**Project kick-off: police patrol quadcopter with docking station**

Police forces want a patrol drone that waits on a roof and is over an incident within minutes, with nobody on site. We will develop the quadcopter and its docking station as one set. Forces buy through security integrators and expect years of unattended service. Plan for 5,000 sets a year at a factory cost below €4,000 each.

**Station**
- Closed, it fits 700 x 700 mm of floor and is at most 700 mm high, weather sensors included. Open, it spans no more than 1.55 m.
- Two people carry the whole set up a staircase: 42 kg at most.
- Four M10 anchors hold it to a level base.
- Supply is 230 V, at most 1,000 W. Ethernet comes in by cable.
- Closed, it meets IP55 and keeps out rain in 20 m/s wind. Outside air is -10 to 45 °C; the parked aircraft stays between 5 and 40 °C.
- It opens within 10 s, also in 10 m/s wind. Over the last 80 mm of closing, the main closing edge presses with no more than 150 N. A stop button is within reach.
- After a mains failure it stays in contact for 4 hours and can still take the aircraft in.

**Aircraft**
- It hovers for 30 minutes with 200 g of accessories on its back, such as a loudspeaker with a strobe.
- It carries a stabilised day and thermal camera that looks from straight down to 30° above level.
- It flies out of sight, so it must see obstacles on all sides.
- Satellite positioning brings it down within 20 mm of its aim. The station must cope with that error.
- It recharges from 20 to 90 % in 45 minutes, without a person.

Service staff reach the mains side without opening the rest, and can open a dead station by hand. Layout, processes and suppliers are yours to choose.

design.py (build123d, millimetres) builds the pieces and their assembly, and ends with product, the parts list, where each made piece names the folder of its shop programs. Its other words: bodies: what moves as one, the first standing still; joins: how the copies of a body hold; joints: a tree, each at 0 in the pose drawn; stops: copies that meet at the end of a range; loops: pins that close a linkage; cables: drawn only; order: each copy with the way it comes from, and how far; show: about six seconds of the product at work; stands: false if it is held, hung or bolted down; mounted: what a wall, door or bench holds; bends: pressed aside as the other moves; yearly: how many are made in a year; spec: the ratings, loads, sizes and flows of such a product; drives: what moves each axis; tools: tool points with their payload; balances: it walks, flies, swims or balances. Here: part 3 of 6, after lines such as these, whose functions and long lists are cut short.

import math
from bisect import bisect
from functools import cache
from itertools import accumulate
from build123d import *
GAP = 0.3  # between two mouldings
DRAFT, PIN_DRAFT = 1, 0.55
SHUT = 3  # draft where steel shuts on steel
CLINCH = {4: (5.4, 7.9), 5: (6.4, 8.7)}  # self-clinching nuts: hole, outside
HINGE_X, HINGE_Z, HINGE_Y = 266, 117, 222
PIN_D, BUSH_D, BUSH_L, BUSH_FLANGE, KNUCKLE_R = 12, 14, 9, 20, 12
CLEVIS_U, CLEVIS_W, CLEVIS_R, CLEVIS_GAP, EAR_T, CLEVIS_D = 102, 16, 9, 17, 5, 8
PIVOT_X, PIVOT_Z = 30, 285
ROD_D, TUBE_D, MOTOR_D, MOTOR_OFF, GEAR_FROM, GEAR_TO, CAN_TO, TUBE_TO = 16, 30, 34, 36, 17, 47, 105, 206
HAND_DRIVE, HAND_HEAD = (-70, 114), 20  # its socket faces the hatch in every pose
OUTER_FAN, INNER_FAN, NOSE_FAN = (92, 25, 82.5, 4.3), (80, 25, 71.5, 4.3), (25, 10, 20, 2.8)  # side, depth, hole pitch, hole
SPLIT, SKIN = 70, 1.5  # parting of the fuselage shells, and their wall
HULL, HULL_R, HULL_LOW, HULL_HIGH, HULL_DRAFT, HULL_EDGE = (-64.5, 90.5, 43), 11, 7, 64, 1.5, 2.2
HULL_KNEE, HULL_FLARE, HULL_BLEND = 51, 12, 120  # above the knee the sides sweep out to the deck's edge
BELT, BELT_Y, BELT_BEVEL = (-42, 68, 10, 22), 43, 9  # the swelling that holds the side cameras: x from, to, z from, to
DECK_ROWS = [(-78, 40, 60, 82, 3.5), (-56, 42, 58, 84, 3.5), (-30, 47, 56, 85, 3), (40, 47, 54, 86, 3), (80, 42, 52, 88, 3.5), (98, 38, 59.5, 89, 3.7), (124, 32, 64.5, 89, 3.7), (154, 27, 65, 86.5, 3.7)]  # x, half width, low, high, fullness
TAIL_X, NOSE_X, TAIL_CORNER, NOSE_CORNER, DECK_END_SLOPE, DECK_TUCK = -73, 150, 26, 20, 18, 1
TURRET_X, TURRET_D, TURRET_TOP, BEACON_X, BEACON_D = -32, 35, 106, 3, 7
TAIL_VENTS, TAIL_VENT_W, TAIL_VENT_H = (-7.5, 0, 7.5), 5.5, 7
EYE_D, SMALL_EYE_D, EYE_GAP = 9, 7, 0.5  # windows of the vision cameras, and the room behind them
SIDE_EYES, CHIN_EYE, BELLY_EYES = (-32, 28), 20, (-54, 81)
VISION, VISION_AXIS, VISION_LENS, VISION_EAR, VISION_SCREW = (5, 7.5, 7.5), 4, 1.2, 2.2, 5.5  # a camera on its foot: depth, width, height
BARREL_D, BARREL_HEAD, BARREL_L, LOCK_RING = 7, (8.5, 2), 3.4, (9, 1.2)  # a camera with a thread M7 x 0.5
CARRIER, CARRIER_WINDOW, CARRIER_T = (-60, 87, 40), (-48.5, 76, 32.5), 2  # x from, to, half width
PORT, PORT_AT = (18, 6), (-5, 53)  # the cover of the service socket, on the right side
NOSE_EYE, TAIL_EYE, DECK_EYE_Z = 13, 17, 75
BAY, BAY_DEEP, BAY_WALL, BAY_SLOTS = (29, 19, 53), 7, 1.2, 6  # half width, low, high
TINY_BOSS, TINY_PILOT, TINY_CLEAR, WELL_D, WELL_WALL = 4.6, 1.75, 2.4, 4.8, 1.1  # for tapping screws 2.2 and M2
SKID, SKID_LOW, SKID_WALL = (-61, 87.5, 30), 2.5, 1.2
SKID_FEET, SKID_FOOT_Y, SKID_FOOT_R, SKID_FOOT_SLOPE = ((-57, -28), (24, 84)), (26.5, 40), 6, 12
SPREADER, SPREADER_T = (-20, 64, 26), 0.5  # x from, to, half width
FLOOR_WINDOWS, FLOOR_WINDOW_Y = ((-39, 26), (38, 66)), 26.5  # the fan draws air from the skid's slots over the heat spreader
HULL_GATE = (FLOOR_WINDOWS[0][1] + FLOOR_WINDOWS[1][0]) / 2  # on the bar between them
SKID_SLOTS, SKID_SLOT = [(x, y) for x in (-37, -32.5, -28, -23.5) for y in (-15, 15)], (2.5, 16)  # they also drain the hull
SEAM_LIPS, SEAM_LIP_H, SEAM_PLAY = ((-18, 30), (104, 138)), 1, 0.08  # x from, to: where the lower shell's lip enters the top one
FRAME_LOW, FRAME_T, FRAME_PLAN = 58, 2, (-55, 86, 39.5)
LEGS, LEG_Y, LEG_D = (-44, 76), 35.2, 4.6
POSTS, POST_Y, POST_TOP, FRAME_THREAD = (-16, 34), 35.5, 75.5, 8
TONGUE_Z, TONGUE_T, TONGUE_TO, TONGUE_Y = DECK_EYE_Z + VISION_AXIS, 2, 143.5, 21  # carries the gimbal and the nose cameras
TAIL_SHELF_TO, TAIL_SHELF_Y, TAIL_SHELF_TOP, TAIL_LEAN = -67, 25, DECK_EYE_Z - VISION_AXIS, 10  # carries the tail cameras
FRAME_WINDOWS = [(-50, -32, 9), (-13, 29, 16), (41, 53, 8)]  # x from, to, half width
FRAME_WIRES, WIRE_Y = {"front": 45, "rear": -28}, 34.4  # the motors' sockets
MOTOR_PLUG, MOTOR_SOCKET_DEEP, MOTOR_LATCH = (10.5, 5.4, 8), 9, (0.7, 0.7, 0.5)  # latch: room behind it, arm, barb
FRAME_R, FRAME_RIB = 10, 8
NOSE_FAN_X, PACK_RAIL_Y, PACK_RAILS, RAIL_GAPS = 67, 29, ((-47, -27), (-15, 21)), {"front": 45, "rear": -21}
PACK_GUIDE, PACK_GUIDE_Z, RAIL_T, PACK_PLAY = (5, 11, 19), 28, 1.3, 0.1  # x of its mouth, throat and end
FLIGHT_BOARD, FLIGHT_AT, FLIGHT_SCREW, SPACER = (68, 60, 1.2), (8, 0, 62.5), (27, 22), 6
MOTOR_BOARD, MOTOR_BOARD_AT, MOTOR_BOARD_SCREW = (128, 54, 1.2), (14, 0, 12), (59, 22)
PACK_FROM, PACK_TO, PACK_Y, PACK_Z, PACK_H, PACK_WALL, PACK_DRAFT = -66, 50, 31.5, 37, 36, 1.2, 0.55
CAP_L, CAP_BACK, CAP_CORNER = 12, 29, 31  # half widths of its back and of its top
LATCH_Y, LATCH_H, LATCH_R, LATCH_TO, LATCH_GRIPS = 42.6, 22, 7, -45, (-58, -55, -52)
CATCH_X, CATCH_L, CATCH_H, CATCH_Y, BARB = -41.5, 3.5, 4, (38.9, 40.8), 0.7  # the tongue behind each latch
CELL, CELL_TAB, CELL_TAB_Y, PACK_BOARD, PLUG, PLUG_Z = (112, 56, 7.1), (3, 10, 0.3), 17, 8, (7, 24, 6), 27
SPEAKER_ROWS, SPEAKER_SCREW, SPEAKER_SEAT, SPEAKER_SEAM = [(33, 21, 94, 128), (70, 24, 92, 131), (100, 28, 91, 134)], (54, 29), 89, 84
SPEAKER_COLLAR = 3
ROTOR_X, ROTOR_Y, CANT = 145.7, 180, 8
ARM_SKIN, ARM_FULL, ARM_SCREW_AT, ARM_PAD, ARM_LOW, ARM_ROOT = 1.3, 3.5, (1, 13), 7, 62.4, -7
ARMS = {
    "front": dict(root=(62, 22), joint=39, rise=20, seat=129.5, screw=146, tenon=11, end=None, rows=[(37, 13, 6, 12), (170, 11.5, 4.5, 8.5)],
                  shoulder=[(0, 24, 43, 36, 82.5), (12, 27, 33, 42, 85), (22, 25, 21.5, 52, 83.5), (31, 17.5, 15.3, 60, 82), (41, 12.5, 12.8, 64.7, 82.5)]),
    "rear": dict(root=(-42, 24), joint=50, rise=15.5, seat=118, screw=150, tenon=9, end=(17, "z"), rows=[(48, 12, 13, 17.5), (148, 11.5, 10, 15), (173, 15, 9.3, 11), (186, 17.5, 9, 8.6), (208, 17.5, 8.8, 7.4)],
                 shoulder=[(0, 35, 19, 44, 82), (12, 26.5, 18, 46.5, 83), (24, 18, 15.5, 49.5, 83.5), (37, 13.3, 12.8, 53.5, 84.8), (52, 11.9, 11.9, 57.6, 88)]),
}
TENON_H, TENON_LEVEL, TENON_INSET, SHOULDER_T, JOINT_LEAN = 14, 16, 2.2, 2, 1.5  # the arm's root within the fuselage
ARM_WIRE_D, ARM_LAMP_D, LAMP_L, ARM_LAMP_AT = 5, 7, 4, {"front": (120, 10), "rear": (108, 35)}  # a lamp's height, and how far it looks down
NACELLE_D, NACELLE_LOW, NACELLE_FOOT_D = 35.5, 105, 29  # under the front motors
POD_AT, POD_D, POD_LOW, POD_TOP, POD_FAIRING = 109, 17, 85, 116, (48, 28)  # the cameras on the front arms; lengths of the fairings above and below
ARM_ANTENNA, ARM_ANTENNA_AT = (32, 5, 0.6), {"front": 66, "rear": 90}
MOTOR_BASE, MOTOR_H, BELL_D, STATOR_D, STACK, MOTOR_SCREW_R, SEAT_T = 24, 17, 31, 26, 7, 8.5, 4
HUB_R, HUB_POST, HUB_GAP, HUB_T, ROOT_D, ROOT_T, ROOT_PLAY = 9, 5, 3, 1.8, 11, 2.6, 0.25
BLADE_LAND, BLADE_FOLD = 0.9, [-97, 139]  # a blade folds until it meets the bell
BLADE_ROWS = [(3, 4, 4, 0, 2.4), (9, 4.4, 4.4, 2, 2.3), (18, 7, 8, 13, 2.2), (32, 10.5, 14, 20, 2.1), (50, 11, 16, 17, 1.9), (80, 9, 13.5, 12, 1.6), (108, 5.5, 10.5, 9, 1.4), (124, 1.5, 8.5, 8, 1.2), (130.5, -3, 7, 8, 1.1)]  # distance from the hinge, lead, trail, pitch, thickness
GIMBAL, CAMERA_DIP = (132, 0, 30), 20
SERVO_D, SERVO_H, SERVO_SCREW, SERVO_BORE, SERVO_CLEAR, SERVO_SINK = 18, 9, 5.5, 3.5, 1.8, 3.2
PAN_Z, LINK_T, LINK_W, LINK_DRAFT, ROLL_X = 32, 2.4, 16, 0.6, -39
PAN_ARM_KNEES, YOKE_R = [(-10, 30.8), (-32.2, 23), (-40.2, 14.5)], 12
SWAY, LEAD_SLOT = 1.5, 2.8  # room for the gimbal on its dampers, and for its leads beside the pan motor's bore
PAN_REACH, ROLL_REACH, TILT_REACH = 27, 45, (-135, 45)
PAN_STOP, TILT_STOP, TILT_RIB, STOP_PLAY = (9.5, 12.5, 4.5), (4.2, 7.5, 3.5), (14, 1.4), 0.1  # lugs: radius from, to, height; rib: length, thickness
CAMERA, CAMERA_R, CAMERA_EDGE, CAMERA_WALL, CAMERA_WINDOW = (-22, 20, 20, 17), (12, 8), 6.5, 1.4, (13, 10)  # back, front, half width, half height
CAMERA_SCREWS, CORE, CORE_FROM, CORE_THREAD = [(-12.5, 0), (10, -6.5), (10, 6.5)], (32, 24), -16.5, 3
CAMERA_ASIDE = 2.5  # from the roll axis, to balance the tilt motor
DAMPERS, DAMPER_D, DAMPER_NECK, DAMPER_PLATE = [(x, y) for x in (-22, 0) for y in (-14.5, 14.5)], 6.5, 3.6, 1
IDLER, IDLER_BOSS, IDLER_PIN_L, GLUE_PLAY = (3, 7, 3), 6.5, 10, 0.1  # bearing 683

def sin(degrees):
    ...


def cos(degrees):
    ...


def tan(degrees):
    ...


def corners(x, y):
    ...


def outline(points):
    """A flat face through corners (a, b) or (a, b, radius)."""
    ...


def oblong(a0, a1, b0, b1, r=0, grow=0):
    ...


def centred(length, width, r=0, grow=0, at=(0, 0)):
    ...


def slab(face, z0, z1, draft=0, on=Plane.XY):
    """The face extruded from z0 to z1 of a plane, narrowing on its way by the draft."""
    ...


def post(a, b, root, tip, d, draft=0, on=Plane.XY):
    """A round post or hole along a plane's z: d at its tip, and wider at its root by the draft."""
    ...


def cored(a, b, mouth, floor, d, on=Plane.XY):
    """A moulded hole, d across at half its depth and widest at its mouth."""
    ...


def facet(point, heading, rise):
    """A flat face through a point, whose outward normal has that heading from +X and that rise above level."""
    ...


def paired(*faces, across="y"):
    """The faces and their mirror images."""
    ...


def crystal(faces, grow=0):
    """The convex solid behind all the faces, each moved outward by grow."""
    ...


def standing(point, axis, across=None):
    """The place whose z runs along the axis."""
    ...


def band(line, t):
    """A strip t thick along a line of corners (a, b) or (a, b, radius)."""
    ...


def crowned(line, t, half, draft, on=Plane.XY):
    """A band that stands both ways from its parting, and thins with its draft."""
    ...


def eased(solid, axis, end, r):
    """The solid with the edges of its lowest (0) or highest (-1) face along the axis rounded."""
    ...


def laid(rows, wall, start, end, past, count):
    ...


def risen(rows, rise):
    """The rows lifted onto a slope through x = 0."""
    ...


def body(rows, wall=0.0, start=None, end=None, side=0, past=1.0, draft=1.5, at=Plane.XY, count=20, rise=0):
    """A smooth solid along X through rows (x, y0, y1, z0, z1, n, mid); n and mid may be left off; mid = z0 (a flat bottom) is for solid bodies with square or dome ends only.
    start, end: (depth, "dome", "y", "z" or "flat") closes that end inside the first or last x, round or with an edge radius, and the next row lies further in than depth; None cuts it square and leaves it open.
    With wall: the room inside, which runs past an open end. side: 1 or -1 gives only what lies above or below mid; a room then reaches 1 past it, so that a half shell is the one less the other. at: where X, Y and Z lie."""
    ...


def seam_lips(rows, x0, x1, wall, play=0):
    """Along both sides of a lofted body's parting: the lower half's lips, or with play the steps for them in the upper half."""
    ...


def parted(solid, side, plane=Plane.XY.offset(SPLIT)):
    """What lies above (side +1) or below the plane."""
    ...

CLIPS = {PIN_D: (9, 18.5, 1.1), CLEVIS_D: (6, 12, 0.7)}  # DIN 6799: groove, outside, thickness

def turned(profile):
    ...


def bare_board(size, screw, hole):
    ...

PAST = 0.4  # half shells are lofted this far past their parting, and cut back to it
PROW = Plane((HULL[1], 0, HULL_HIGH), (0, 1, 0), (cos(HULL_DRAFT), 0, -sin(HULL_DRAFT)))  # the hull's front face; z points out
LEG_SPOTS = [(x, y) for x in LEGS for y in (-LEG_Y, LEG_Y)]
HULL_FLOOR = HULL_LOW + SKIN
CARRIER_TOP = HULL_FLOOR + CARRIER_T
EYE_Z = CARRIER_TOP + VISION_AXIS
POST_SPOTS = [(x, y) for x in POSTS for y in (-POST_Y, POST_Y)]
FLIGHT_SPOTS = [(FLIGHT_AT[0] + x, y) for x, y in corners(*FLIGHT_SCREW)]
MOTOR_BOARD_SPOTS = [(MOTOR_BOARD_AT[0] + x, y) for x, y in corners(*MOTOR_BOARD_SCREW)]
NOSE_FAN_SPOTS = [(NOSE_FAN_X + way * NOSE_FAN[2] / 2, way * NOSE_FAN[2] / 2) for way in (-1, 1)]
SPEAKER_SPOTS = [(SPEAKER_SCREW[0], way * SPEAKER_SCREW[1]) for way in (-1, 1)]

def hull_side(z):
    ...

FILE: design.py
def arm_line(kind, side):
    """An arm's place on the left (side +1) or right, with x along it, and its length to the motor."""
    x, y = ARMS[kind]["root"]
    along = Vector(math.copysign(ROTOR_X, x) - x, side * (ROTOR_Y - y))
    return Plane((x, side * y, 0), along, (0, 0, 1)), along.length


ARM_SPOTS = [tuple(arm_line(kind, side)[0].from_local_coords((d, 0, 0)))[:2] for kind in ARMS for side in (-1, 1) for d in ARM_SCREW_AT]


def deck_rows(side=1):
    """Below the parting the hull takes the deck's place, which shows there only as nose and tail."""
    widest = HULL[2] - DECK_TUCK if side < 0 else math.inf
    return [(x, -min(half, widest), min(half, widest), low, high, full, SPLIT - side * PAST) for x, half, low, high, full in DECK_ROWS]


def deck_ends(side):
    return [facet((x, 0, SPLIT), heading, side * DECK_END_SLOPE) for x, heading in ((NOSE_X, 0), (TAIL_X, 180))]


@cache
def deck(side, wall=0):
    """The fuselage above (side +1) or below its parting, cut blunt at the nose and the tail; with a wall, its room."""
    rise = side * DECK_END_SLOPE
    ends = deck_ends(side) + paired(facet((TAIL_X, TAIL_CORNER, SPLIT), 150, rise), facet((NOSE_X, NOSE_CORNER, SPLIT), 40, rise))
    trim = crystal([*ends, *paired(facet((0, 55, 0), 90, 0)), facet((0, 0, SPLIT + side * 21), 0, side * 90), facet((0, 0, SPLIT - side * 4), 0, -side * 90)], -wall)
    trim = trim.fillet(8 - wall, [e for e in trim.edges() if e.bounding_box().size.Z > 10 and abs(e.center().Y) < 40])
    return body(deck_rows(side), wall, side=side) & trim


def deck_lips(play=0):
    rows = [(*row[:3], SPLIT - 2, *row[4:6], SPLIT) for row in laid(deck_rows(), 0, None, None, 0, 40)]
    return [lip for reach in SEAM_LIPS for lip in seam_lips(rows, *reach, SKIN, play)]


@cache
def hull(inset=0):
    """Upright sides that sweep out to the parting, between flat ends."""
    low, top = HULL_LOW + inset, SPLIT + 2
    side = [(hull_side(low) - inset, low), (HULL[2] - inset, HULL_KNEE + inset * tan(HULL_FLARE / 2), HULL_BLEND + inset), (hull_side(top) - inset / cos(HULL_FLARE), top)]
    ends = crystal([facet((x, 0, HULL_HIGH), heading, -HULL_DRAFT) for x, heading in ((HULL[0], 180), (HULL[1], 0))], -inset)
    solid = slab(outline(side + [(-p[0], *p[1:]) for p in side[::-1]]), HULL[0] - 5, HULL[1] + 5, on=Plane.YZ) & ends
    solid = solid.fillet(HULL_R - inset, [e for e in solid.edges() if e.bounding_box().size.Z > 1])
    return eased(solid, Axis.Z, 0, HULL_EDGE - inset)


def belt():
    x0, x1, low, high = BELT
    ends = [facet((x0, BELT_Y, 0), 90 + BELT_BEVEL, 0), facet((x1, BELT_Y, 0), 90 - BELT_BEVEL, 0), facet((0, BELT_Y, high), 90, BELT_BEVEL), facet((0, BELT_Y, low), 90, -50)]
    return crystal([facet((0, BELT_Y, 0), 90, 0), facet((0, hull_side(low) - SKIN / 2, low), -90, HULL_DRAFT), *ends])


@cache
def shoulders(side, wall=0):
    """The four stubs in which hull and deck flow out into the arms, above (side +1) or below the parting; with a wall, their rooms."""
    stubs = []
    for kind, arm in ARMS.items():
        rows = [(d, -ahead, behind, low, high, 2 + (ARM_FULL - 2) * min(d / arm["joint"], 1) ** 1.5, SPLIT - side * PAST) for d, ahead, behind, low, high in arm["shoulder"]]
        mouth = Plane((arm["joint"] + (wall == SKIN), 0, SPLIT), z_dir=facet((0, 0, 0), 0, side * JOINT_LEAN)[1])
        stub = arm_line(kind, 1)[0].location * parted(body(rows, wall, side=side, count=10), -1, mouth)
        stubs += [stub, stub.mirror(Plane.XZ)]
    return stubs


def chin_eyes():
    """The places of the windows, on the inside of their wall, with z pointing out."""
    return [PROW.location * Pos(y, EYE_Z - HULL_HIGH, -SKIN) for y in (-CHIN_EYE, CHIN_EYE)]


def side_eyes():
    return [standing((x, way * (hull_side(EYE_Z) - SKIN), EYE_Z), (0, way, 0)) for way in (-1, 1) for x in SIDE_EYES]


def deck_eyes():
    return [standing(point + Vector(-math.copysign(DECK_EYE_Z - SPLIT, point.X) * tan(DECK_END_SLOPE), way * y, DECK_EYE_Z - SPLIT) - normal * SKIN, normal) for (point, normal), y in zip(deck_ends(1), (NOSE_EYE, TAIL_EYE)) for way in (-1, 1)]


def camera_feet():
    """Where the cameras stand on the carrier, hang under the airframe's tongue and stand on its tail shelf; x runs along the line of sight."""
    back = VISION[0] / 2 + VISION_LENS + EYE_GAP
    low = [Location((eye.position.X - back, eye.position.Y, CARRIER_TOP)) for eye in chin_eyes()]
    low += [Location((x, way * (hull_side(EYE_Z) - SKIN - back), CARRIER_TOP), (0, 0, way * 90)) for way in (-1, 1) for x in SIDE_EYES]
    nose = [Location((TONGUE_TO - VISION[0] / 2, y, TONGUE_Z), (180, 0, 0)) for y in (-NOSE_EYE, NOSE_EYE)]
    return low, nose + [Location((TAIL_SHELF_TO + VISION[0] / 2, y, TAIL_SHELF_TOP), (0, 0, 180)) for y in (-TAIL_EYE, TAIL_EYE)]


CARRIER_SCREWS, FRAME_SCREWS = ([foot * Pos(0, y, 0) for foot in feet for y in (-VISION_SCREW, VISION_SCREW)] for feet in camera_feet())


def latch_outline(grow=0, reach=0):
    """A battery latch, seen from the side."""
    half, tip, root = LATCH_H / 2 + grow, LATCH_TO + grow, PACK_FROM - reach
    wide = half + (tip - root) * tan(1)
    return outline([(root, PACK_Z - wide), (tip, PACK_Z - half, LATCH_R + grow), (tip, PACK_Z + half, LATCH_R + grow), (root, PACK_Z + wide)])


def pack_window(reach=10):
    """For the battery, and for its latches, which lie flush in the hull's sides."""
    return slab(centred(2 * PACK_Y, PACK_H, 3.5, GAP, (0, PACK_Z)), HULL[0] + 5, HULL[0] - reach, on=Plane.YZ) + slab(latch_outline(GAP, reach), -LATCH_Y - 6, LATCH_Y + 6, on=Plane.XZ)


def bay_window(reach=10):
    return slab(oblong(-BAY[0], BAY[0], BAY[1], BAY[2], 4, 0.15), HULL[1] - 4, HULL[1] + reach, on=Plane.YZ)


def catch_window(way, reach=3):
    """Takes a latch's barb."""
    return slab(oblong(CATCH_X - 0.1, CATCH_X + CATCH_L, PACK_Z - CATCH_H / 2 - GAP, PACK_Z + CATCH_H / 2 + GAP), -way * (CATCH_Y[1] - 0.2), -way * (LATCH_Y + reach), on=Plane.XZ)


def pan_window():
    """Round the pan motor, and behind it the arc whose ends stop the pan arm's lug."""
    motor, arc = (post(GIMBAL[0], 0, HULL_HIGH - 6, SPLIT - 1, 2 * (r + SWAY), SHUT) for r in (SERVO_D / 2, PAN_STOP[1]))
    ends = paired(facet((GIMBAL[0], 0, GIMBAL[2] + PAN_Z + PAN_STOP[2] - 1), 90 - PAN_REACH, SHUT))
    return [motor, arc & crystal(ends, LINK_T / 2 + STOP_PLAY)]


def belly_holes():
    holes = [(*spot, TINY_CLEAR) for spot in LEG_SPOTS] + [(x, 0, BARREL_HEAD[0] + 1) for x in BELLY_EYES]
    windows = [slab(oblong(*reach, -FLOOR_WINDOW_Y, FLOOR_WINDOW_Y, 5), HULL_LOW - 1, HULL_LOW + SKIN + 0.5) for reach in FLOOR_WINDOWS]
    return [post(x, y, HULL_LOW - 1, HULL_LOW + SKIN + 0.5, d) for x, y, d in holes] + windows + pan_window()


def pack_guides():
    """Rails and cheeks that follow the battery's taper, and lead its plug to the socket."""
    floor, thinner, (mouth, throat, end) = HULL_LOW + SKIN - 0.5, lambda x: (x - PACK_FROM) * tan(PACK_DRAFT), PACK_GUIDE
    under = crystal([facet((PACK_FROM, 0, PACK_Z - PACK_H / 2 - PACK_PLAY), 180, 90 - PACK_DRAFT)])
    rails = [slab(oblong(*rail, y - RAIL_T / 2, y + RAIL_T / 2), floor, PACK_Z - PACK_H / 2 + 2, DRAFT) & under for rail in PACK_RAILS for y in (-PACK_RAIL_Y, PACK_RAIL_Y)]
    line = [(x, PACK_Y - thinner(x) + PACK_PLAY + RAIL_T / 2 + flare) for x, flare in ((mouth, 1.5), (throat, 0), (end, 0))]
    return rails + [slab(band([(x, way * y) for x, y in line], RAIL_T), floor, PACK_GUIDE_Z, PIN_DRAFT) for way in (-1, 1)]


def port_cover(reach=3):
    side = hull_side(PORT_AT[1])
    return slab(centred(*PORT, 2, at=PORT_AT), side - 3, side + reach, on=Plane.XZ) - hull(0.4)


@cache
def make_lower_shell():
    with BuildPart() as shell:
        for skin in (hull(), deck(-1), *shoulders(-1)):
            add(parted(skin, -1))
        add([belt(), belt().mirror(Plane.XZ)])
        for room in (hull(SKIN), deck(-1, SKIN), *shoulders(-1, SKIN)):
            add(room, mode=Mode.SUBTRACT)
        add([pack_window(), catch_window(-1), catch_window(1), bay_window(), port_cover()], mode=Mode.SUBTRACT)
        for hole in belly_holes():
            add(hole, mode=Mode.SUBTRACT)
        add([place * post(0, 0, 4, -0.5, d) for eyes, d in ((chin_eyes(), SMALL_EYE_D), (side_eyes(), EYE_D)) for place in eyes], mode=Mode.SUBTRACT)
        add(pack_guides() + deck_lips())
        add([post(x, y, HULL_FLOOR - 0.5, MOTOR_BOARD_AT[2], TINY_BOSS, DRAFT) for x, y in MOTOR_BOARD_SPOTS])
        add([post(x, y, HULL_LOW, MOTOR_BOARD_AT[2], TINY_PILOT) for x, y in MOTOR_BOARD_SPOTS], mode=Mode.SUBTRACT)
    return shell.part


def turret(inset=0):
    return eased(post(TURRET_X, 0, SPLIT + 8 - inset, TURRET_TOP - inset, TURRET_D - 2 * inset, 3), Axis.Z, -1, 4 - inset)


def tail_vents():
    half = TAIL_VENT_W / 2
    return [slab(outline([(y - half - 0.3, SPLIT - 1), (y + half + 0.3, SPLIT - 1), (y + half - 0.3, SPLIT + TAIL_VENT_H, 1), (y - half + 0.3, SPLIT + TAIL_VENT_H, 1)]), TAIL_X - 2, TAIL_X + 5, on=Plane.YZ) for y in TAIL_VENTS]


def top_wells():
    return [post(x, y, TURRET_TOP, POST_TOP + SKIN, WELL_D, DRAFT) for x, y in POST_SPOTS] + [post(x, y, SPEAKER_SEAT, SPEAKER_SEAT - 5.5, TINY_PILOT) for x, y in SPEAKER_SPOTS]


@cache
def make_top_moulding():
    with BuildPart() as shell:
        for skin in (deck(1), *shoulders(1)):
            add(parted(skin, 1))
        add(turret())
        for room in (deck(1, SKIN), *shoulders(1, SKIN), turret(SKIN)):
            add(room, mode=Mode.SUBTRACT)
        add([post(x, y, TURRET_TOP, POST_TOP, WELL_D + 2 * WELL_WALL, DRAFT) & deck(1, SKIN / 2) for x, y in POST_SPOTS])
        add([post(x, y, SPEAKER_SEAT - 7, SPEAKER_SEAT, TINY_BOSS + 0.6, DRAFT) for x, y in SPEAKER_SPOTS])
        add(post(SPEAKER_SCREW[0], 0, SPEAKER_SEAT - SPEAKER_COLLAR, SPEAKER_SEAT, ARM_WIRE_D + 2 * SKIN, DRAFT))  # the loudspeaker's foot shuts its lead's hole against rain
        add([*tail_vents(), *top_wells(), *deck_lips(SEAM_PLAY)], mode=Mode.SUBTRACT)
        add([post(x, y, POST_TOP - 1, POST_TOP + SKIN, TINY_CLEAR) for x, y in POST_SPOTS] + [post(BEACON_X, 0, SPLIT + 5, TURRET_TOP, BEACON_D), cored(SPEAKER_SCREW[0], 0, SPEAKER_SEAT, SPLIT + 10, ARM_WIRE_D)], mode=Mode.SUBTRACT)
    return shell.part


@cache
def make_top_shell():
    with BuildPart() as shell:
        add(make_top_moulding())
        add([place * post(0, 0, SKIN + 1, -1, SMALL_EYE_D) for place in deck_eyes()], mode=Mode.SUBTRACT)
    return shell.part


def bay_room(grow=0):
    return slab(centred(2 * BAY[0], BAY[2] - BAY[1], 4, grow - BAY_WALL), BAY_WALL * (not grow), -BAY_DEEP - grow, 2)


@cache
def make_bay_liner():
    """The recess behind the gimbal, whose slots let the cooling air in."""
    with BuildPart() as liner:
        extrude(centred(2 * BAY[0], BAY[2] - BAY[1], 4, 1.2), BAY_WALL)
        add(bay_room(BAY_WALL))
        add(bay_room(), mode=Mode.SUBTRACT)
        with BuildSketch(), GridLocations(8, 0, BAY_SLOTS, 1):
            SlotOverall(22, 3.5, rotation=90)
        extrude(amount=-2 * BAY_DEEP, mode=Mode.SUBTRACT)
    return liner.part


def skid_plans(inset=0):
    """The tray, and the four feet at its corners."""
    return [oblong(SKID[0], SKID[1], -SKID[2], SKID[2], 8, -inset)] + [oblong(*reach, *sorted(way * y for y in SKID_FOOT_Y), SKID_FOOT_R, -inset) for reach in SKID_FEET for way in (-1, 1)]


def skid_form(inset=0):
    """Its rim stands square against the hull."""
    rim, (tray, *feet) = HULL_LOW - 1, skid_plans(inset)
    forms = [slab(tray, rim, SKID_LOW + inset, 5)] + [slab(foot, rim, inset, SKID_FOOT_SLOPE) for foot in feet]
    return forms[0].fuse(*forms[1:], *(slab(plan, rim, HULL_LOW) for plan in (tray, *feet))).clean()


def skid_wells(grow=0):
    return [post(x, y, 0, SKID_LOW + grow, WELL_D - 0.4 + 2 * grow, DRAFT) for x, y in LEG_SPOTS]


@cache
def make_skid():
    with BuildPart() as skid:
        add(skid_form())
        add(skid_form(SKID_WALL), mode=Mode.SUBTRACT)
        add([post(x, y, SKID_WALL / 2, HULL_LOW, WELL_D + 1.4, DRAFT) for x, y in LEG_SPOTS])
        add(skid_wells() + [post(x, y, SKID_LOW, HULL_LOW, TINY_CLEAR) for x, y in LEG_SPOTS] + [post(x, 0, 0, SKID_LOW + SKID_WALL, EYE_D) for x in BELLY_EYES], mode=Mode.SUBTRACT)
        add([slab(centred(*SKID_SLOT, 1.2, at=spot), SKID_LOW, SKID_LOW + SKID_WALL) for spot in SKID_SLOTS], mode=Mode.SUBTRACT)
        add([post(x1 - 6 if x1 < 0 else x0 + 6, way * sum(SKID_FOOT_Y) / 2, 0, SKID_WALL, 2) for x0, x1 in SKID_FEET for way in (-1, 1)], mode=Mode.SUBTRACT)  # drains
    return skid.part


@cache
def make_carrier_blank():
    """A frame on the hull's floor, clamped under the airframe's legs: it keeps the eight low cameras in line with each other and with the inertial sensor."""
    with BuildPart() as carrier:
        with BuildSketch():
            add(oblong(*CARRIER[:2], -CARRIER[2], CARRIER[2], HULL_R - 2))
            add(oblong(*CARRIER_WINDOW[:2], -CARRIER_WINDOW[2], CARRIER_WINDOW[2], 2), mode=Mode.SUBTRACT)
            add(oblong(PACK_GUIDE[0] - 3, PACK_GUIDE[2] + 2, -CARRIER_WINDOW[2] - 2, CARRIER_WINDOW[2] + 2, 1), mode=Mode.SUBTRACT)
            for spots, d in ((LEG_SPOTS, TINY_CLEAR), ([(x, 0) for x in BELLY_EYES], BARREL_D + 0.1)):
                with Locations(*spots):
                    Circle(d / 2, mode=Mode.SUBTRACT)
        extrude(amount=CARRIER_T)
    return carrier.part


@cache
def make_vision_carrier():
    with BuildPart() as carrier:
        add(make_carrier_blank())
        with Locations(*[(screw.position.X, screw.position.Y, CARRIER_T) for screw in CARRIER_SCREWS]):
            Hole(0.8)
    return carrier.part


@cache
def make_heat_spreader():
    """Lies on the receiver's ferrite, and gives its heat to the air under the motor board."""
    with BuildPart() as plate:
        extrude(oblong(SPREADER[0], SPREADER[1], -SPREADER[2], SPREADER[2], 5), SPREADER_T)
        with Locations((HULL_GATE, 0, SPREADER_T)):  # clears the stub of the hull's sprue
            Hole(3)
    return plate.part


def tongue_line():
    z = TONGUE_Z + TONGUE_T / 2
    return [(FRAME_PLAN[1] - 0.8, FRAME_LOW + 0.5), (FRAME_PLAN[1] + 6, z, 4), (TONGUE_TO + 2, z)]


def tail_line():
    x, low, z = FRAME_PLAN[0] + FRAME_T / 2, FRAME_LOW + 0.5, TAIL_SHELF_TOP - FRAME_T / 2
    return [(x, low), (x - (z - low) * tan(TAIL_LEAN), z, 2.5), (TAIL_SHELF_TO - 2, z)]


WIRE_SPOTS = [(x, y) for x in FRAME_WIRES.values() for y in (-WIRE_Y, WIRE_Y)]
DAMPER_SPOTS = [(GIMBAL[0] + x, y) for x, y in DAMPERS]
FRAME_TOP = FRAME_LOW + FRAME_T


@cache
def make_frame_casting():
    with BuildPart() as frame:
        extrude(Pos(0, 0, FRAME_LOW) * oblong(FRAME_PLAN[0], FRAME_PLAN[1], -FRAME_PLAN[2], FRAME_PLAN[2], FRAME_R), FRAME_T, taper=1.5)
        add([slab(oblong(FRAME_PLAN[0] + FRAME_R, FRAME_PLAN[1] - FRAME_R, way * FRAME_PLAN[2], way * (FRAME_PLAN[2] - FRAME_T)), FRAME_LOW, FRAME_LOW - FRAME_RIB, 1.5) for way in (-1, 1)])
        add(slab(band(tail_line(), FRAME_T), -30, 30, on=Plane.XZ) & slab(oblong(TAIL_SHELF_TO - 0.3, 0, -TAIL_SHELF_Y - 0.3, TAIL_SHELF_Y + 0.3, 1.5), FRAME_LOW, TAIL_SHELF_TOP + 1, 1.5))
        add(slab(band(tongue_line(), TONGUE_T), -30, 30, on=Plane.XZ) & slab(oblong(0, TONGUE_TO + 0.5, -TONGUE_Y - 0.5, TONGUE_Y + 0.5, 2), FRAME_LOW, TONGUE_Z + 3, 1.5))
        add([post(x, y, FRAME_LOW + 1, CARRIER_TOP, LEG_D, 0.8) for x, y in LEG_SPOTS])
        add([post(x, y, FRAME_LOW + 1, top, d, 1.5) for spots, top, d in ((POST_SPOTS, POST_TOP, LEG_D), (ARM_SPOTS, ARM_LOW, ARM_PAD), (FLIGHT_SPOTS, FLIGHT_AT[2], 5)) for x, y in spots])
        add([slab(oblong(x0, x1, -half, half, 3), FRAME_TOP, FRAME_LOW, SHUT) for x0, x1, half in FRAME_WINDOWS] + [post(NOSE_FAN_X, 0, FRAME_TOP, FRAME_LOW, NOSE_FAN[0] - 2, SHUT)], mode=Mode.SUBTRACT)
        add([slab(centred(MOTOR_PLUG[0] + 2 * sum(MOTOR_LATCH[:2]), MOTOR_PLUG[1], 0, 0.15, spot), FRAME_TOP, FRAME_LOW, SHUT) for spot in WIRE_SPOTS], mode=Mode.SUBTRACT)
        add([post(x, y, TONGUE_Z + TONGUE_T, TONGUE_Z, DAMPER_NECK, SHUT) for x, y in DAMPER_SPOTS] + [slab(oblong(GIMBAL[0] - 30, GIMBAL[0] + 3, -7, 7, 4), TONGUE_Z + TONGUE_T, TONGUE_Z, SHUT)], mode=Mode.SUBTRACT)
    return frame.part


@cache
def make_airframe():
    with BuildPart() as frame:
        add(make_frame_casting())
        add([post(x, y, FRAME_LOW, FLIGHT_AT[2], 2) for x, y in ARM_SPOTS + FLIGHT_SPOTS + NOSE_FAN_SPOTS], mode=Mode.SUBTRACT)
        add([post(x, y, POST_TOP, POST_TOP - FRAME_THREAD, 2) for x, y in POST_SPOTS] + [post(x, y, HULL_LOW, CARRIER_TOP + FRAME_THREAD, 2) for x, y in LEG_SPOTS], mode=Mode.SUBTRACT)
        add([screw * post(0, 0, 0, -FRAME_T, 1.6) for screw in FRAME_SCREWS], mode=Mode.SUBTRACT)
    return frame.part


@cache
def make_flight_board():
    return bare_board(FLIGHT_BOARD, FLIGHT_SCREW, 2.2)


@cache
def make_motor_board():
    return bare_board(MOTOR_BOARD, MOTOR_BOARD_SCREW, TINY_CLEAR)


# ---------------------------------------------------------------- flight battery, about the seam of its case and cap; z runs forward
# It is welded shut, and is changed as a whole.

PACK_L = PACK_TO - PACK_FROM


def pack_form(inset=0):
    return slab(centred(2 * PACK_Y, PACK_H, 3.7, -inset), 0, PACK_L - inset, PACK_DRAFT)


@cache
def make_battery_case():
    with BuildPart() as case:
        add(pack_form())
        add(pack_form(PACK_WALL), mode=Mode.SUBTRACT)
        add(slab(centred(PLUG[1], PLUG[2], 1, 0.2, (0, PLUG_Z - PACK_Z)), PACK_L - 3, PACK_L), mode=Mode.SUBTRACT)
    return case.part


def cap_form(inset=0):
    """Widest at the latches; its corners are cut back to the case, and to a narrower back."""
    lean = lambda x, y, heading, rise=3: facet((x, y, 0), heading, -rise)
    corner = math.degrees(math.atan2(LATCH_Y - CAP_CORNER, (PACK_H - LATCH_H) / 2 - 0.8))
    sides = [lean(LATCH_Y, 0, 0, 1), *paired(lean(CAP_CORNER + 1.5, PACK_H / 2, corner)), facet((CAP_BACK, 0, -CAP_L), 0, -54)]
    solid = crystal([*paired(*sides, across="x"), *paired(lean(0, PACK_H / 2, 90)), facet((0, 0, -CAP_L), 0, -90), facet((0, 0, inset), 0, 90)], -inset)
    return solid.fillet(2.2 - inset, [e for e in solid.edges() if e.center().Z < -0.1])


def latch():
    """A pad that lies flush in the hull's side, and behind it the tongue with its barb: pressing both pads frees the battery."""
    length, (inner, outer), at, tip = LATCH_TO - PACK_FROM, CATCH_Y, CATCH_X - PACK_FROM, hull_side(PACK_Z) - SKIN + BARB
    side = Plane((0, -PACK_Z, -PACK_FROM), (0, 0, 1), (-1, 0, 0))
    pad = slab(latch_outline(), 1 - LATCH_Y + SKIN, -LATCH_Y - 1, on=side) & slab(centred(SKIN, 2 * LATCH_H, at=(LATCH_Y - SKIN / 2, 0)), 0, length + 1, PIN_DRAFT)
    back = lambda z: inner + z * tan(PIN_DRAFT)
    tongue = [(back(-4), -4), (LATCH_Y - SKIN / 2, -2), (LATCH_Y - SKIN / 2, length), (outer, length), (outer, at), (tip, at), (tip, at + 0.6), (outer - 0.4, at + CATCH_L - 0.3), (back(at + CATCH_L), at + CATCH_L - 0.3)]
    rib = slab(outline(tongue), -CATCH_H, CATCH_H, on=Plane.XZ) & slab(centred(200, CATCH_H + 0.3), -5, at + CATCH_L, PIN_DRAFT)
    grips = [slab(oblong(x - 0.6, x + 0.6, PACK_Z - 6, PACK_Z + 6, 0.5), SKIN / 2 - LATCH_Y, -LATCH_Y - 0.3, on=side) for x in LATCH_GRIPS]
    return pad.fuse(rib, *grips)


@cache
def make_battery_cap():
    with BuildPart() as cap:
        add(cap_form())
        add(cap_form(SKIN), mode=Mode.SUBTRACT)
        add([latch(), latch().mirror(Plane.YZ)])
        for way in (-1, 1):
            add(slab(centred(1.4, PACK_H - 2, at=(way * (PACK_Y - PACK_WALL / 2), 0)), 1 - CAP_L, 0, DRAFT) & cap_form(0.5))
            for y in (-PACK_H / 4, PACK_H / 4):  # lugs locate the case for welding
                add(slab(centred(2, 1.4, at=(way * (PACK_Y - PACK_WALL - 0.5), y)), 1 - CAP_L, 0, DRAFT) & cap_form(0.5))
                add(slab(centred(1.1, 1, at=(way * (PACK_Y - PACK_WALL - 0.65), y)), 0, 1.5))
    return cap.part


# ---------------------------------------------------------------- arms and propellers

def arm_parting(kind, d):
    """The height of an arm's parting at a distance along it."""
    return SPLIT + max(d - ARMS[kind]["joint"], 0) * tan(ARMS[kind]["rise"])


def past_parting(kind, side, shift=0):
    """All that lies on the other side of an arm's parting from its half on that side."""
    line = [(d, arm_parting(kind, d) + side * shift) for d in (-100, ARMS[kind]["joint"], 300)]
    return slab(outline([*line, (300, SPLIT - side * 200), (-100, SPLIT - side * 200)]), -100, 100, on=Plane.XZ)


def arm_rows(kind, side=0):
    level = SPLIT - ARMS[kind]["joint"] * tan(ARMS[kind]["rise"])
    return [(d, -half, half, level - below, level + above, ARM_FULL, level - side * PAST) for d, half, below, above in ARMS[kind]["rows"]]


def arm_count(kind):
    return 40 if ARMS[kind]["end"] else 4


@cache
def arm_beam(kind, side, wall=0):
    """From the joint outward."""
    arm = ARMS[kind]
    face = Plane((arm["joint"] + 0.2 + SHOULDER_T * wall / ARM_SKIN, 0, SPLIT), z_dir=facet((0, 0, 0), 0, -side * JOINT_LEAN)[1])
    return parted(body(arm_rows(kind, side), wall, end=arm["end"], side=side, count=arm_count(kind), rise=arm["rise"]), 1, face)


@cache
def arm_tenon(kind, side, wall=0):
    """Reaches through the fuselage's shoulder to the airframe."""
    arm, mid = ARMS[kind], SPLIT - side * 2 * PAST
    _, half, below, above = arm["rows"][0]
    rows = [(d, -arm["tenon"], arm["tenon"], SPLIT - TENON_H / 2, SPLIT + TENON_H / 2, ARM_FULL, mid) for d in (ARM_ROOT - 2, TENON_LEVEL)]
    rows += [(d, TENON_INSET - half, half - TENON_INSET, SPLIT - below + TENON_INSET, SPLIT + above - TENON_INSET - 0.6, ARM_FULL, mid) for d in (arm["joint"] - 1, arm["joint"] + SHOULDER_T - 0.4)]
    return body(rows, wall, side=side, past=1.6, count=12)


def motor_seat(kind):
    """In the arm: the middle of the motor's seat, which leans inward."""
    return Location((arm_line(kind, 1)[1], 0, ARMS[kind]["seat"]), (0, -CANT, 0))


def swelling(side, base, length, width, crown, d, edge, inset):
    """A smooth form on a front arm, from an oval to a round crown; base and crown are places."""
    oval = Wire([Edge.make_ellipse(length / 2 - 1.1 * inset, width / 2 - inset)])
    solid = Solid.make_loft([base * oval, crown * Pos(0, 0, -side * inset) * Wire.make_circle(d / 2 - inset)], ruled=True)
    return solid.fillet(edge - inset, min(solid.faces().filter_by(GeomType.PLANE), key=lambda face: (face.center() - crown.position).length).edges())


def nacelle(side, inset=0):
    """The deep pod under a front motor."""
    seat, rise = motor_seat("front"), ARMS["front"]["rise"]
    base = Location((seat.position.X, 0, arm_parting("front", seat.position.X) - side * (1.2 + inset)), (0, -rise, 0))
    crown, d, edge = (seat, BELL_D + 2, 2) if side > 0 else (Location((seat.position.X - 1, 0, NACELLE_LOW), (0, -CANT, 0)), NACELLE_FOOT_D, 4)
    return swelling(side, base, NACELLE_D / cos(rise), NACELLE_D, crown, d, edge, inset)


def pod(side, inset=0):
    """The drop-shaped fairing of the camera on a front arm."""
    length, outer = POD_FAIRING[side < 0], POD_AT + POD_D / 2 + 4
    base = Pos(outer - length / 2, 0, arm_parting("front", outer - length * (side > 0)) - side * (1 + inset))
    return swelling(side, base, length, POD_D + 2.5, Pos(POD_AT, 0, POD_TOP if side > 0 else POD_LOW), POD_D, 3, inset)


def arm_mouth(side):
    """Takes off the root, which stays open for the wires."""
    return crystal([facet((ARM_ROOT, 0, SPLIT), 0, -side * SHUT), facet((-30, 0, 0), 180, 0), *paired(facet((0, 20, 0), 90, 0)), facet((0, 0, SPLIT + 15), 0, 90), facet((0, 0, SPLIT - 15), 0, -90)])


def closing_screw(kind):
    """Its distance along the arm, and the height at which the bosses of the two halves meet."""
    return ARMS[kind]["screw"], round(arm_parting(kind, ARMS[kind]["screw"]), 1)


def closing_well(kind):
    screw, joint = closing_screw(kind)
    return post(screw, 0, SPLIT, joint - 1.5, WELL_D, 0.6)


@cache
def lamp_seat(kind):
    """On the arm's tip, looking outward and down."""
    z, dip = ARM_LAMP_AT[kind]
    way, tip = facet((0, 0, 0), 0, -dip)[1], nacelle(-1) if kind == "front" else arm_beam(kind, -1)
    start = Vector(arm_line(kind, 1)[1] + BELL_D / 2, 0, z) + way * 30
    return standing(min((hit for hit, _ in tip.find_intersection_points(Axis(start, -way))), key=lambda hit: (hit - start).length), way)


def antenna_place(kind):
    """Along the arm's parting."""
    return Location((ARM_ANTENNA_AT[kind], 0, arm_parting(kind, ARM_ANTENNA_AT[kind]) - 1), (0, -ARMS[kind]["rise"], 0))

def arm_lips(kind, play=0):
    """They locate the halves and carry the glue, which makes the arm one closed tube."""
    arm = ARMS[kind]
    rows = risen(laid(arm_rows(kind), 0, None, arm["end"], 0, 40), arm["rise"])
    return seam_lips([(*r[:3], r[6] - 3, *r[4:]) for r in rows], arm["joint"] + SHOULDER_T + 1, arm_line(kind, 1)[1] - NACELLE_D / 2 * (kind == "front"), ARM_SKIN, play)


def arm_skins(kind, side, wall=0):
    """They run on past the parting."""
    return [arm_beam(kind, side, wall), arm_tenon(kind, side, wall)] + ([nacelle(side, wall), pod(side, wall)] if kind == "front" else [])


def arm_bosses(kind, side):
    """For the screws at the root, the closing screw, and the motor or the antenna."""
    (screw, joint), seat = closing_screw(kind), motor_seat(kind)
    within = body(arm_rows(kind), ARM_SKIN / 2, end=ARMS[kind]["end"], count=arm_count(kind), rise=ARMS[kind]["rise"])
    bosses = [post(d, 0, SPLIT + side * (SPLIT - ARM_LOW), SPLIT, TINY_BOSS, DRAFT) for d in ARM_SCREW_AT]
    bosses.append(post(screw, 0, joint + side * 20, joint, TINY_BOSS if side > 0 else WELL_D + 2 * WELL_WALL, 0.6) & within)
    if side > 0:
        return bosses + [post(seat.position.X, 0, seat.position.Z - 8, seat.position.Z + 4, MOTOR_BASE + 0.5, DRAFT) & seat * post(0, 0, -0.5 * (kind == "front"), -SEAT_T, 40)]
    d, _, z = antenna_place(kind).position
    return bosses + arm_lips(kind) + [post(d, 0, z - 20, z + 3, 3, 0.6) & antenna_place(kind) * post(0, 0, 0, -30, 40) & within]


def arm_holes(kind, side):
    """Those that are cored from inside."""
    screw, joint = closing_screw(kind)
    holes = [post(d, 0, ARM_LOW - 1, 2 * SPLIT - ARM_LOW + 1, TINY_CLEAR) for d in ARM_SCREW_AT] + [arm_mouth(side)]
    if side < 0:
        return holes + [post(screw, 0, joint - 2, joint + 1, TINY_CLEAR)]
    return holes + [post(screw, 0, joint - 1, joint + 5.7, TINY_PILOT), *arm_lips(kind, SEAM_PLAY)] + [post(POD_AT, 0, POD_TOP - 3, POD_TOP + 1, BARREL_D + 0.1)] * (kind == "front")


@cache
def make_arm_moulding(kind, side):
    """The upper (side +1) or lower half of an arm."""
    with BuildPart() as half:
        for skin in arm_skins(kind, side):
            add(skin - past_parting(kind, side))
        for room in arm_skins(kind, side, ARM_SKIN):
            add(room, mode=Mode.SUBTRACT)
        for boss in arm_bosses(kind, side):
            add(boss)
        for hole in arm_holes(kind, side) + [closing_well(kind)] * (side < 0):
            add(hole, mode=Mode.SUBTRACT)
    return half.part


MOTOR_SPOTS = [(MOTOR_SCREW_R * cos(a), MOTOR_SCREW_R * sin(a)) for a in (0, 120, 240)]


def upper_arm(kind):
    with BuildPart() as half:
        add(make_arm_moulding(kind, 1))
        add([motor_seat(kind) * post(x, y, 1, -SEAT_T - 1, d) for x, y, d in [(0, 0, 8)] + [(*spot, TINY_CLEAR) for spot in MOTOR_SPOTS]], mode=Mode.SUBTRACT)
    return half.part


def lower_arm(kind):
    with BuildPart() as half:
        add(make_arm_moulding(kind, -1))
        add(lamp_seat(kind) * post(0, 0, 3, -LAMP_L, ARM_LAMP_D), mode=Mode.SUBTRACT)
    return half.part


@cache
def make_front_arm_top():
    return upper_arm("front")


@cache
def make_rear_arm_top():
    return upper_arm("rear")


@cache
def make_front_arm_bottom():
    return lower_arm("front")


@cache
def make_rear_arm_bottom():
    return lower_arm("rear")


@cache
def make_propeller_hub():
    """A bridge with two posts, on which the blades fold; it stands on the bell at z = 0."""
    with BuildPart() as hub:
        with BuildSketch(Plane.XY.offset(HUB_GAP)):
            SlotCenterToCenter(2 * HUB_R, ROOT_D)
        extrude(amount=HUB_T, taper=10)
        add([post(x, 0, HUB_GAP, 0, HUB_POST) for x in (-HUB_R, HUB_R)])
        with Locations((-HUB_R, 0, 0), (HUB_R, 0, 0)):
            Hole(TINY_CLEAR / 2 - 0.1)
    return hub.part


def aerofoil(r, lead, trail, pitch, thick):
    """A blade's section, with a land at each edge; the leading edge is at +y."""
    nose, tail, up = Vector(r, lead, lead * tan(pitch)), Vector(r, -trail, -trail * tan(pitch)), Vector(0, 0, BLADE_LAND / 2)
    middle = (nose + tail) / 2 + Vector(0, 0, (lead + trail) * pitch / 500)
    faces = [Edge.make_three_point_arc(nose + up * way, middle + Vector(0, 0, way * thick / 2), tail + up * way) for way in (1, -1)]
    return Wire([faces[0], Edge.make_line(tail + up, tail - up), faces[1].reversed(), Edge.make_line(nose - up, nose + up)])


@cache
def make_left_blade():
    """Turns anticlockwise, seen from above; about its hinge."""
    with BuildPart() as blade:
        add(Solid.make_loft([aerofoil(*row) for row in BLADE_ROWS]))
        Cylinder(ROOT_D / 2, ROOT_T)
        Hole((HUB_POST + ROOT_PLAY) / 2)
    return blade.part


@cache
def make_right_blade():
    with BuildPart() as blade:
        add(make_left_blade())
        mirror(about=Plane.XZ, mode=Mode.REPLACE)
    return blade.part


# ---------------------------------------------------------------- gimbal

YOKE_Y, YOKE_X = CAMERA[2] + SERVO_H, ROLL_X + SERVO_H  # inside of the cheeks, outside of the back
SERVO_HOLES = [(-SERVO_SCREW, SERVO_CLEAR), (0, SERVO_BORE), (SERVO_SCREW, SERVO_CLEAR)]


def rounded_end(reach):
    """A strip as wide as the gimbal's links, round about the origin at its +x end."""
    return oblong(-reach, LINK_W / 2, -LINK_W / 2 - 0.01, LINK_W / 2 + 0.01, LINK_W / 2 - 0.5)


def stop_lug(face, width, on=Plane.XY):
    """Stands both ways from a link's parting."""
    return [slab(face, 0, way * width / 2, LINK_DRAFT, on) for way in (-1, 1)]


@cache
def make_pan_arm_moulding():
    line = [(LINK_W / 2 + 1, PAN_ARM_KNEES[0][1]), *((*knee, 6) for knee in PAN_ARM_KNEES), (PAN_ARM_KNEES[-1][0], -LINK_W / 2 - 1)]
    with BuildPart() as arm:
        add(crowned(line, LINK_T, LINK_W / 2, LINK_DRAFT, Plane.XZ))
        add(slab(rounded_end(70), -20, 40), mode=Mode.INTERSECT)
        add(slab(rounded_end(70), -60, 20, on=Plane((0, 0, 0), (0, 0, -1), (1, 0, 0))), mode=Mode.INTERSECT)
        add(stop_lug(oblong(-PAN_STOP[1], -PAN_STOP[0], PAN_Z - 2, PAN_Z + PAN_STOP[2], 0.5), LINK_T, Plane.XZ))
        low = LINK_W / 2 * (1 / cos(ROLL_REACH) + tan(ROLL_REACH))  # the yoke's edge meets this bar at both ends of its roll
        add(stop_lug(oblong(YOKE_X, YOKE_X + LINK_T, low, PAN_ARM_KNEES[1][1] + 1, 0.5), LINK_W, Plane.XZ))
        wide = LEAD_SLOT / 2 + LINK_W / 2 * tan(DRAFT)  # the leads lie in this slot, where the camera can't pinch them
        add(slab(outline([(-LEAD_SLOT / 2, 0.5, 0.5), (LEAD_SLOT / 2, 0.5, 0.5), (wide, LINK_W / 2 + 0.5), (-wide, LINK_W / 2 + 0.5)]), PAN_Z + 1, PAN_Z - 4), mode=Mode.SUBTRACT)
    return arm.part


@cache
def make_pan_arm():
    with BuildPart() as arm:
        add(make_pan_arm_moulding())
        add([post(a, 0, PAN_Z + 1, PAN_Z - 4, d) for a, d in SERVO_HOLES] + [post(0, a, ROLL_X + 1, ROLL_X - 4, d, on=Plane.YZ) for a, d in SERVO_HOLES], mode=Mode.SUBTRACT)
        with Locations(*[standing((a, 0, PAN_Z - LINK_T), (0, 0, -1)) for a in (-SERVO_SCREW, SERVO_SCREW)]):  # the camera swings past these heads
            CounterSinkHole(SERVO_CLEAR / 2, SERVO_SINK / 2, LINK_T, 90)
    return arm.part


@cache
def make_yoke_moulding():
    x, y = YOKE_X + LINK_T / 2, YOKE_Y + LINK_T / 2
    with BuildPart() as yoke:
        add(crowned([(LINK_W / 2 + 1, y), (x, y, YOKE_R), (x, -y, YOKE_R), (LINK_W / 2 + 1, -y)], LINK_T, LINK_W / 2, LINK_DRAFT))
        add(slab(rounded_end(70), -40, 40, on=Plane.XZ), mode=Mode.INTERSECT)
        add(stop_lug(oblong(-TILT_STOP[1], -TILT_STOP[0], -y, TILT_STOP[2] - YOKE_Y, 0.5), LINK_T))
    return yoke.part


@cache
def make_camera_yoke():
    with BuildPart() as yoke:
        add(make_yoke_moulding())
        add([post(a + CAMERA_ASIDE, 0, YOKE_X - 1, YOKE_X + 4, d, on=Plane.YZ) for a, d in SERVO_HOLES] + [post(a, 0, -YOKE_Y + 1, -YOKE_Y - 4, d, on=Plane.XZ) for a, d in SERVO_HOLES], mode=Mode.SUBTRACT)
        add(post(0, 0, YOKE_Y - 1, YOKE_Y + 4, IDLER[1] + GLUE_PLAY, on=Plane.XZ), mode=Mode.SUBTRACT)
    return yoke.part


def camera_form(inset=0):
    """A half of the camera's housing, from its parting at z = 0 outward; x runs along the line of sight."""
    back, front, half, high = CAMERA[0] + inset, CAMERA[1] - inset, CAMERA[2] - inset, CAMERA[3] - inset
    rear, nose = (r - inset for r in CAMERA_R)
    return eased(slab(outline([(back, -high, rear), (front, -high, nose), (front, high, nose), (back, high, rear)]), 0, half, 1.5), Axis.Z, -1, CAMERA_EDGE - inset)


def camera_window():
    half, high = CAMERA_WINDOW
    return slab(outline([(-high - 0.8, -1), (high + 0.8, -1), (high, half, 3), (-high, half, 3)]), CAMERA[1] - 3, CAMERA[1] + 1, on=Plane.YZ)


@cache
def make_cheek_casting(idler):
    with BuildPart() as half:
        add(camera_form())
        add([camera_form(CAMERA_WALL), camera_window()], mode=Mode.SUBTRACT)
        add([post(x, y, CAMERA[2] - 1, CORE[0] / 2, TINY_BOSS - 0.4, 2) for x, y in CAMERA_SCREWS])
        if idler:
            add(post(0, 0, CAMERA[2] - 1, YOKE_Y - 0.5, IDLER_BOSS, 3))
            length, t = TILT_RIB  # its ends meet the yoke's lug, half a turn apart
            rib = Rot(0, 0, -TILT_REACH[1]) * centred(length, t, 0.5, at=(0, (LINK_T + t) / 2 + STOP_PLAY + (TILT_STOP[2] - 0.5) * tan(2)))
            add(slab(rib, YOKE_Y - 0.5, CAMERA[2] - 1, -2))
    return half.part


def cheek_holes(idler):
    """Each is x, y, diameter, and the heights from and to."""
    holes = [(x, y, TINY_CLEAR - 0.2, CAMERA[2], CORE[0] / 2) for x, y in CAMERA_SCREWS]
    return holes + ([(0, 0, IDLER[0] + GLUE_PLAY / 2, YOKE_Y - 0.5, CAMERA[2] - CAMERA_WALL)] if idler else [(a, 0, d, CAMERA[2], CAMERA[2] - CAMERA_WALL) for a, d in SERVO_HOLES])


def cheek_piece(idler):
    with BuildPart() as half:
        add(make_cheek_casting(idler))
        add([post(x, y, top, low, d) for x, y, d, top, low in cheek_holes(idler)], mode=Mode.SUBTRACT)
    return half.part


@cache
def make_motor_cheek():
    return cheek_piece(False)


@cache
def make_idler_cheek():
    return cheek_piece(True)


@cache
def make_damper_plate():
    with BuildPart() as plate:
        with BuildSketch():
            add(oblong(DAMPERS[0][0] - 4.5, DAMPERS[-1][0] + 4.5, DAMPERS[0][1] - 4.5, DAMPERS[-1][1] + 4.5, 4.5))
            for x, y, d in [(*spot, DAMPER_NECK) for spot in DAMPERS] + [(0, a, d) for a, d in SERVO_HOLES] + [(-17, 0, 11)]:
                with Locations((x, y)):
                    Circle(d / 2, mode=Mode.SUBTRACT)
        extrude(amount=DAMPER_PLATE)
    return plate.part


# ---------------------------------------------------------------- standard parts

HEADS = {"TAPPING": {2.2: (4.2, 1.83), 3.5: (6.6, 2.9), 4.2: (8, 3.49), 5.5: (10.4, 4.56)}, "ISO7045": {2: (4, 1.6)}, "ISO7380": {4: (7.6, 2.2), 5: (9.5, 2.75)}, "ISO4762": {1.6: (3, 1.6), 2: (3.8, 2), 4: (7, 4), 6: (10, 6)}}


def hexagon(flats, z0, z1):
    return slab(outline([(flats / 2 / cos(30) * cos(a), flats / 2 / cos(30) * sin(a)) for a in range(0, 360, 60)]), z0, z1)


def ring(outside, bore, z0, z1):
    return post(0, 0, z0, z1, outside).cut(post(0, 0, z0, z1, bore))


@cache
def make_screw(name):
    kind, size = name.split()
    d, length = (float(v) for v in size.lstrip("M").split("x"))
    head, high = HEADS[kind][d]
    tip, lead = (0.1 * d, 0.8 * d) if kind == "TAPPING" else (0.38 * d, 0.12 * d)
    crown = [(head / 2, 0.9 * high), (0.47 * head, high)] if kind == "ISO4762" else [(head / 2, high, 0.8 * high if kind == "ISO7380" else 0.5 * high)]
    with BuildPart() as screw:
        add(turned([(0, -length), (tip, -length), (d / 2, lead - length), (d / 2, 0), (head / 2, 0), *crown, (0, high)]))
        if kind in ("ISO4762", "ISO7380"):
            add(hexagon(0.6 * d if kind == "ISO7380" else 0.8 * d, high, 0.45 * high), mode=Mode.SUBTRACT)
        else:
            add([slab(centred(a * head, b * head), high, 0.45 * high) for a, b in ((0.55, 0.14), (0.14, 0.55))], mode=Mode.SUBTRACT)
    return screw.part


@cache
def make_pad_bolt():
    with BuildPart() as bolt:
        add([post(0, 0, 0, -16, 5), eased(post(0, 0, 0, 10, 14), Axis.Z, -1, 4)])
        add(hexagon(4, 6, 10), mode=Mode.SUBTRACT)
    return bolt.part


@cache
def make_nut(flats, high, thread):
    with BuildPart() as nut:
        add(hexagon(flats, 0, high))
        Hole(thread / 2)
    return nut.part


@cache
def make_sunk_screw():
    """M1.6 x 5, ISO 7046, with the top of its head on z = 0."""
    with BuildPart() as screw:
        add(turned([(0, -5), (0.6, -5), (0.8, -4.8), (0.8, -0.8), (1.5, -0.1), (1.5, 0), (0, 0)]))
        add([slab(centred(a, b), 0, -0.6) for a, b in ((1.6, 0.4), (0.4, 1.6))], mode=Mode.SUBTRACT)
    return screw.part


@cache
def make_clinch_nut(thread):
    bore, shank, outside = (d / 2 for d in (thread, *CLINCH[thread]))
    return turned([(bore, -0.9), (shank, -0.9), (shank, 0), (outside, 0), (outside, 2), (bore, 2)])


WASHER_T, WAVE_T, NUT_H, LUG_T, LUG_L, LUG_D = 0.8, 0.5, 4.7, 0.8, 17.8, 4.9


@cache
def make_ring_terminal():
    """The wire leaves along +x."""
    with BuildPart() as lug:
        add([post(0, 0, 0, LUG_T, 9.5), slab(oblong(0, 8, -1.7, 1.7), 0, LUG_T), post(0, LUG_D / 2 + 0.1, 7.3, LUG_L, LUG_D, on=Plane.YZ)])
        add([post(0, 0, 0, LUG_T, 5.3), post(0, LUG_D / 2 + 0.1, 11, LUG_L, 4, on=Plane.YZ)], mode=Mode.SUBTRACT)
    return lug.part


@cache
def make_clip(pin):
    groove, outside, t = CLIPS[pin]
    with BuildPart() as clip:
        add(ring(outside, groove, 0, t))
        extrude(outline([(0, -0.42 * groove), (outside, -0.62 * groove), (outside, 0.62 * groove), (0, 0.42 * groove)]), t, mode=Mode.SUBTRACT)
    return clip.part


@cache
def make_bush():
    bore, seat = PIN_D / 2 + 0.02, BUSH_D / 2 + 0.03  # sold oversize, for an H7 bore
    return turned([(bore, 1), (bore, 1 - BUSH_L), (seat - 0.4, 1 - BUSH_L), (seat, 1.8 - BUSH_L), (seat, 0), (BUSH_FLANGE / 2, 0), (BUSH_FLANGE / 2, 1)])


@cache
def make_ring(outside, bore, high):
    with BuildPart() as piece:
        add(ring(outside, bore, 0, high))
    return piece.part


@cache
def make_dowel():
    return turned([(0, 0), (1.2, 0), (1.5, 0.3), (1.5, IDLER_PIN_L - 0.3), (1.2, IDLER_PIN_L), (0, IDLER_PIN_L)])


# ---------------------------------------------------------------- bought units of the station

ROD_OUT = math.hypot(HINGE_X + CLEVIS_U - PIVOT_X, HINGE_Z + CLEVIS_W - PIVOT_Z)  # pin to pin, with the cover open
ROD_IN = math.hypot(HINGE_X - CLEVIS_W - PIVOT_X, HINGE_Z + CLEVIS_U - PIVOT_Z)
ROD_BORE_FROM = 22


@cache
def make_actuator_housing():
    """About the rear pin, which lies along y; the rod runs along +z and the motor lies at -x."""
    with BuildPart() as housing:
        add(slab(oblong(-9, 9, -9, GEAR_FROM + 12, 8.9), -ROD_D / 2, ROD_D / 2, on=Plane.XZ))
        add(slab(oblong(-MOTOR_OFF - MOTOR_D / 2 - 1, MOTOR_D / 2 + 1, -MOTOR_D / 2 - 1, MOTOR_D / 2 + 1, MOTOR_D / 2 - 1), GEAR_FROM, GEAR_TO))
        add([post(0, 0, GEAR_TO, TUBE_TO - 6, TUBE_D), post(0, 0, TUBE_TO - 6, TUBE_TO, TUBE_D - 5)])
        add([post(0, 0, ROD_BORE_FROM, TUBE_TO, ROD_D + 0.1), post(0, 0, -10, 10, CLEVIS_D + 0.05, on=Plane.XZ)], mode=Mode.SUBTRACT)
    return housing.part


@cache
def make_actuator_motor():
    with BuildPart() as motor:
        add(eased(post(-MOTOR_OFF, 0, GEAR_TO, CAN_TO, MOTOR_D), Axis.Z, -1, 4))
        add(slab(oblong(HAND_DRIVE[0] - HAND_HEAD / 2, HAND_HEAD / 2 - MOTOR_OFF, -HAND_HEAD / 2, HAND_HEAD / 2, 4), CAN_TO - 1, HAND_DRIVE[1] + HAND_HEAD / 2))
        add(standing((HAND_DRIVE[0], 0, HAND_DRIVE[1]), (0, 1, 0)) * hexagon(5, -HAND_HEAD, HAND_HEAD), mode=Mode.SUBTRACT)  # a straight key winds the cover open, through the hatch
    return motor.part


@cache
def make_actuator_rod():
    """About its front pin."""
    with BuildPart() as rod:
        add(eased(post(0, 0, ROD_BORE_FROM + 3 - ROD_IN, 8, ROD_D), Axis.Z, -1, 4))
        add(post(0, 0, -10, 10, CLEVIS_D + 0.05, on=Plane.XZ), mode=Mode.SUBTRACT)
    return rod.part


@cache
def make_fan_frame(fan):
    """Its outlet face lies on z = 0."""
    side, deep, pitch, hole = fan
    with BuildPart() as frame:
        add([slab(centred(side, side, 0.42 * (side - pitch)), z, z + 4) for z in (0, deep - 4)] + [post(0, 0, 0, deep, side - 0.4)])
        add([post(0, 0, 0, deep, 0.95 * side - 1)] + [post(x, y, 0, deep, hole) for x, y in corners(pitch / 2, pitch / 2)], mode=Mode.SUBTRACT)
        add([post(0, 0, 0, 0.14 * deep, 0.44 * side), post(0, 0, 0, 0.7 * deep, 0.1 * side)] + [slab(centred(a * side, b * side), 0, 0.12 * deep) for a, b in ((0.96, 0.05), (0.05, 0.96))])
    return frame.part


@cache
def make_fan_rotor(fan):
    side, deep = fan[:2]
    with BuildPart() as rotor:
        add(post(0, 0, 0.16 * deep, deep - 0.5, 0.44 * side))
        with Locations((0, 0, 0.57 * deep)), PolarLocations(0.315 * side, 7):
            Box(0.23 * side, 0.22 * side, 0.03 * side, rotation=(38, 0, 0))
        add(post(0, 0, 0, 0.72 * deep, 0.1 * side + 0.06), mode=Mode.SUBTRACT)
    return rotor.part


@cache
def make_block(length, width, high, r=0):
    with BuildPart() as block:
        extrude(centred(length, width, r), high)
    return block.part
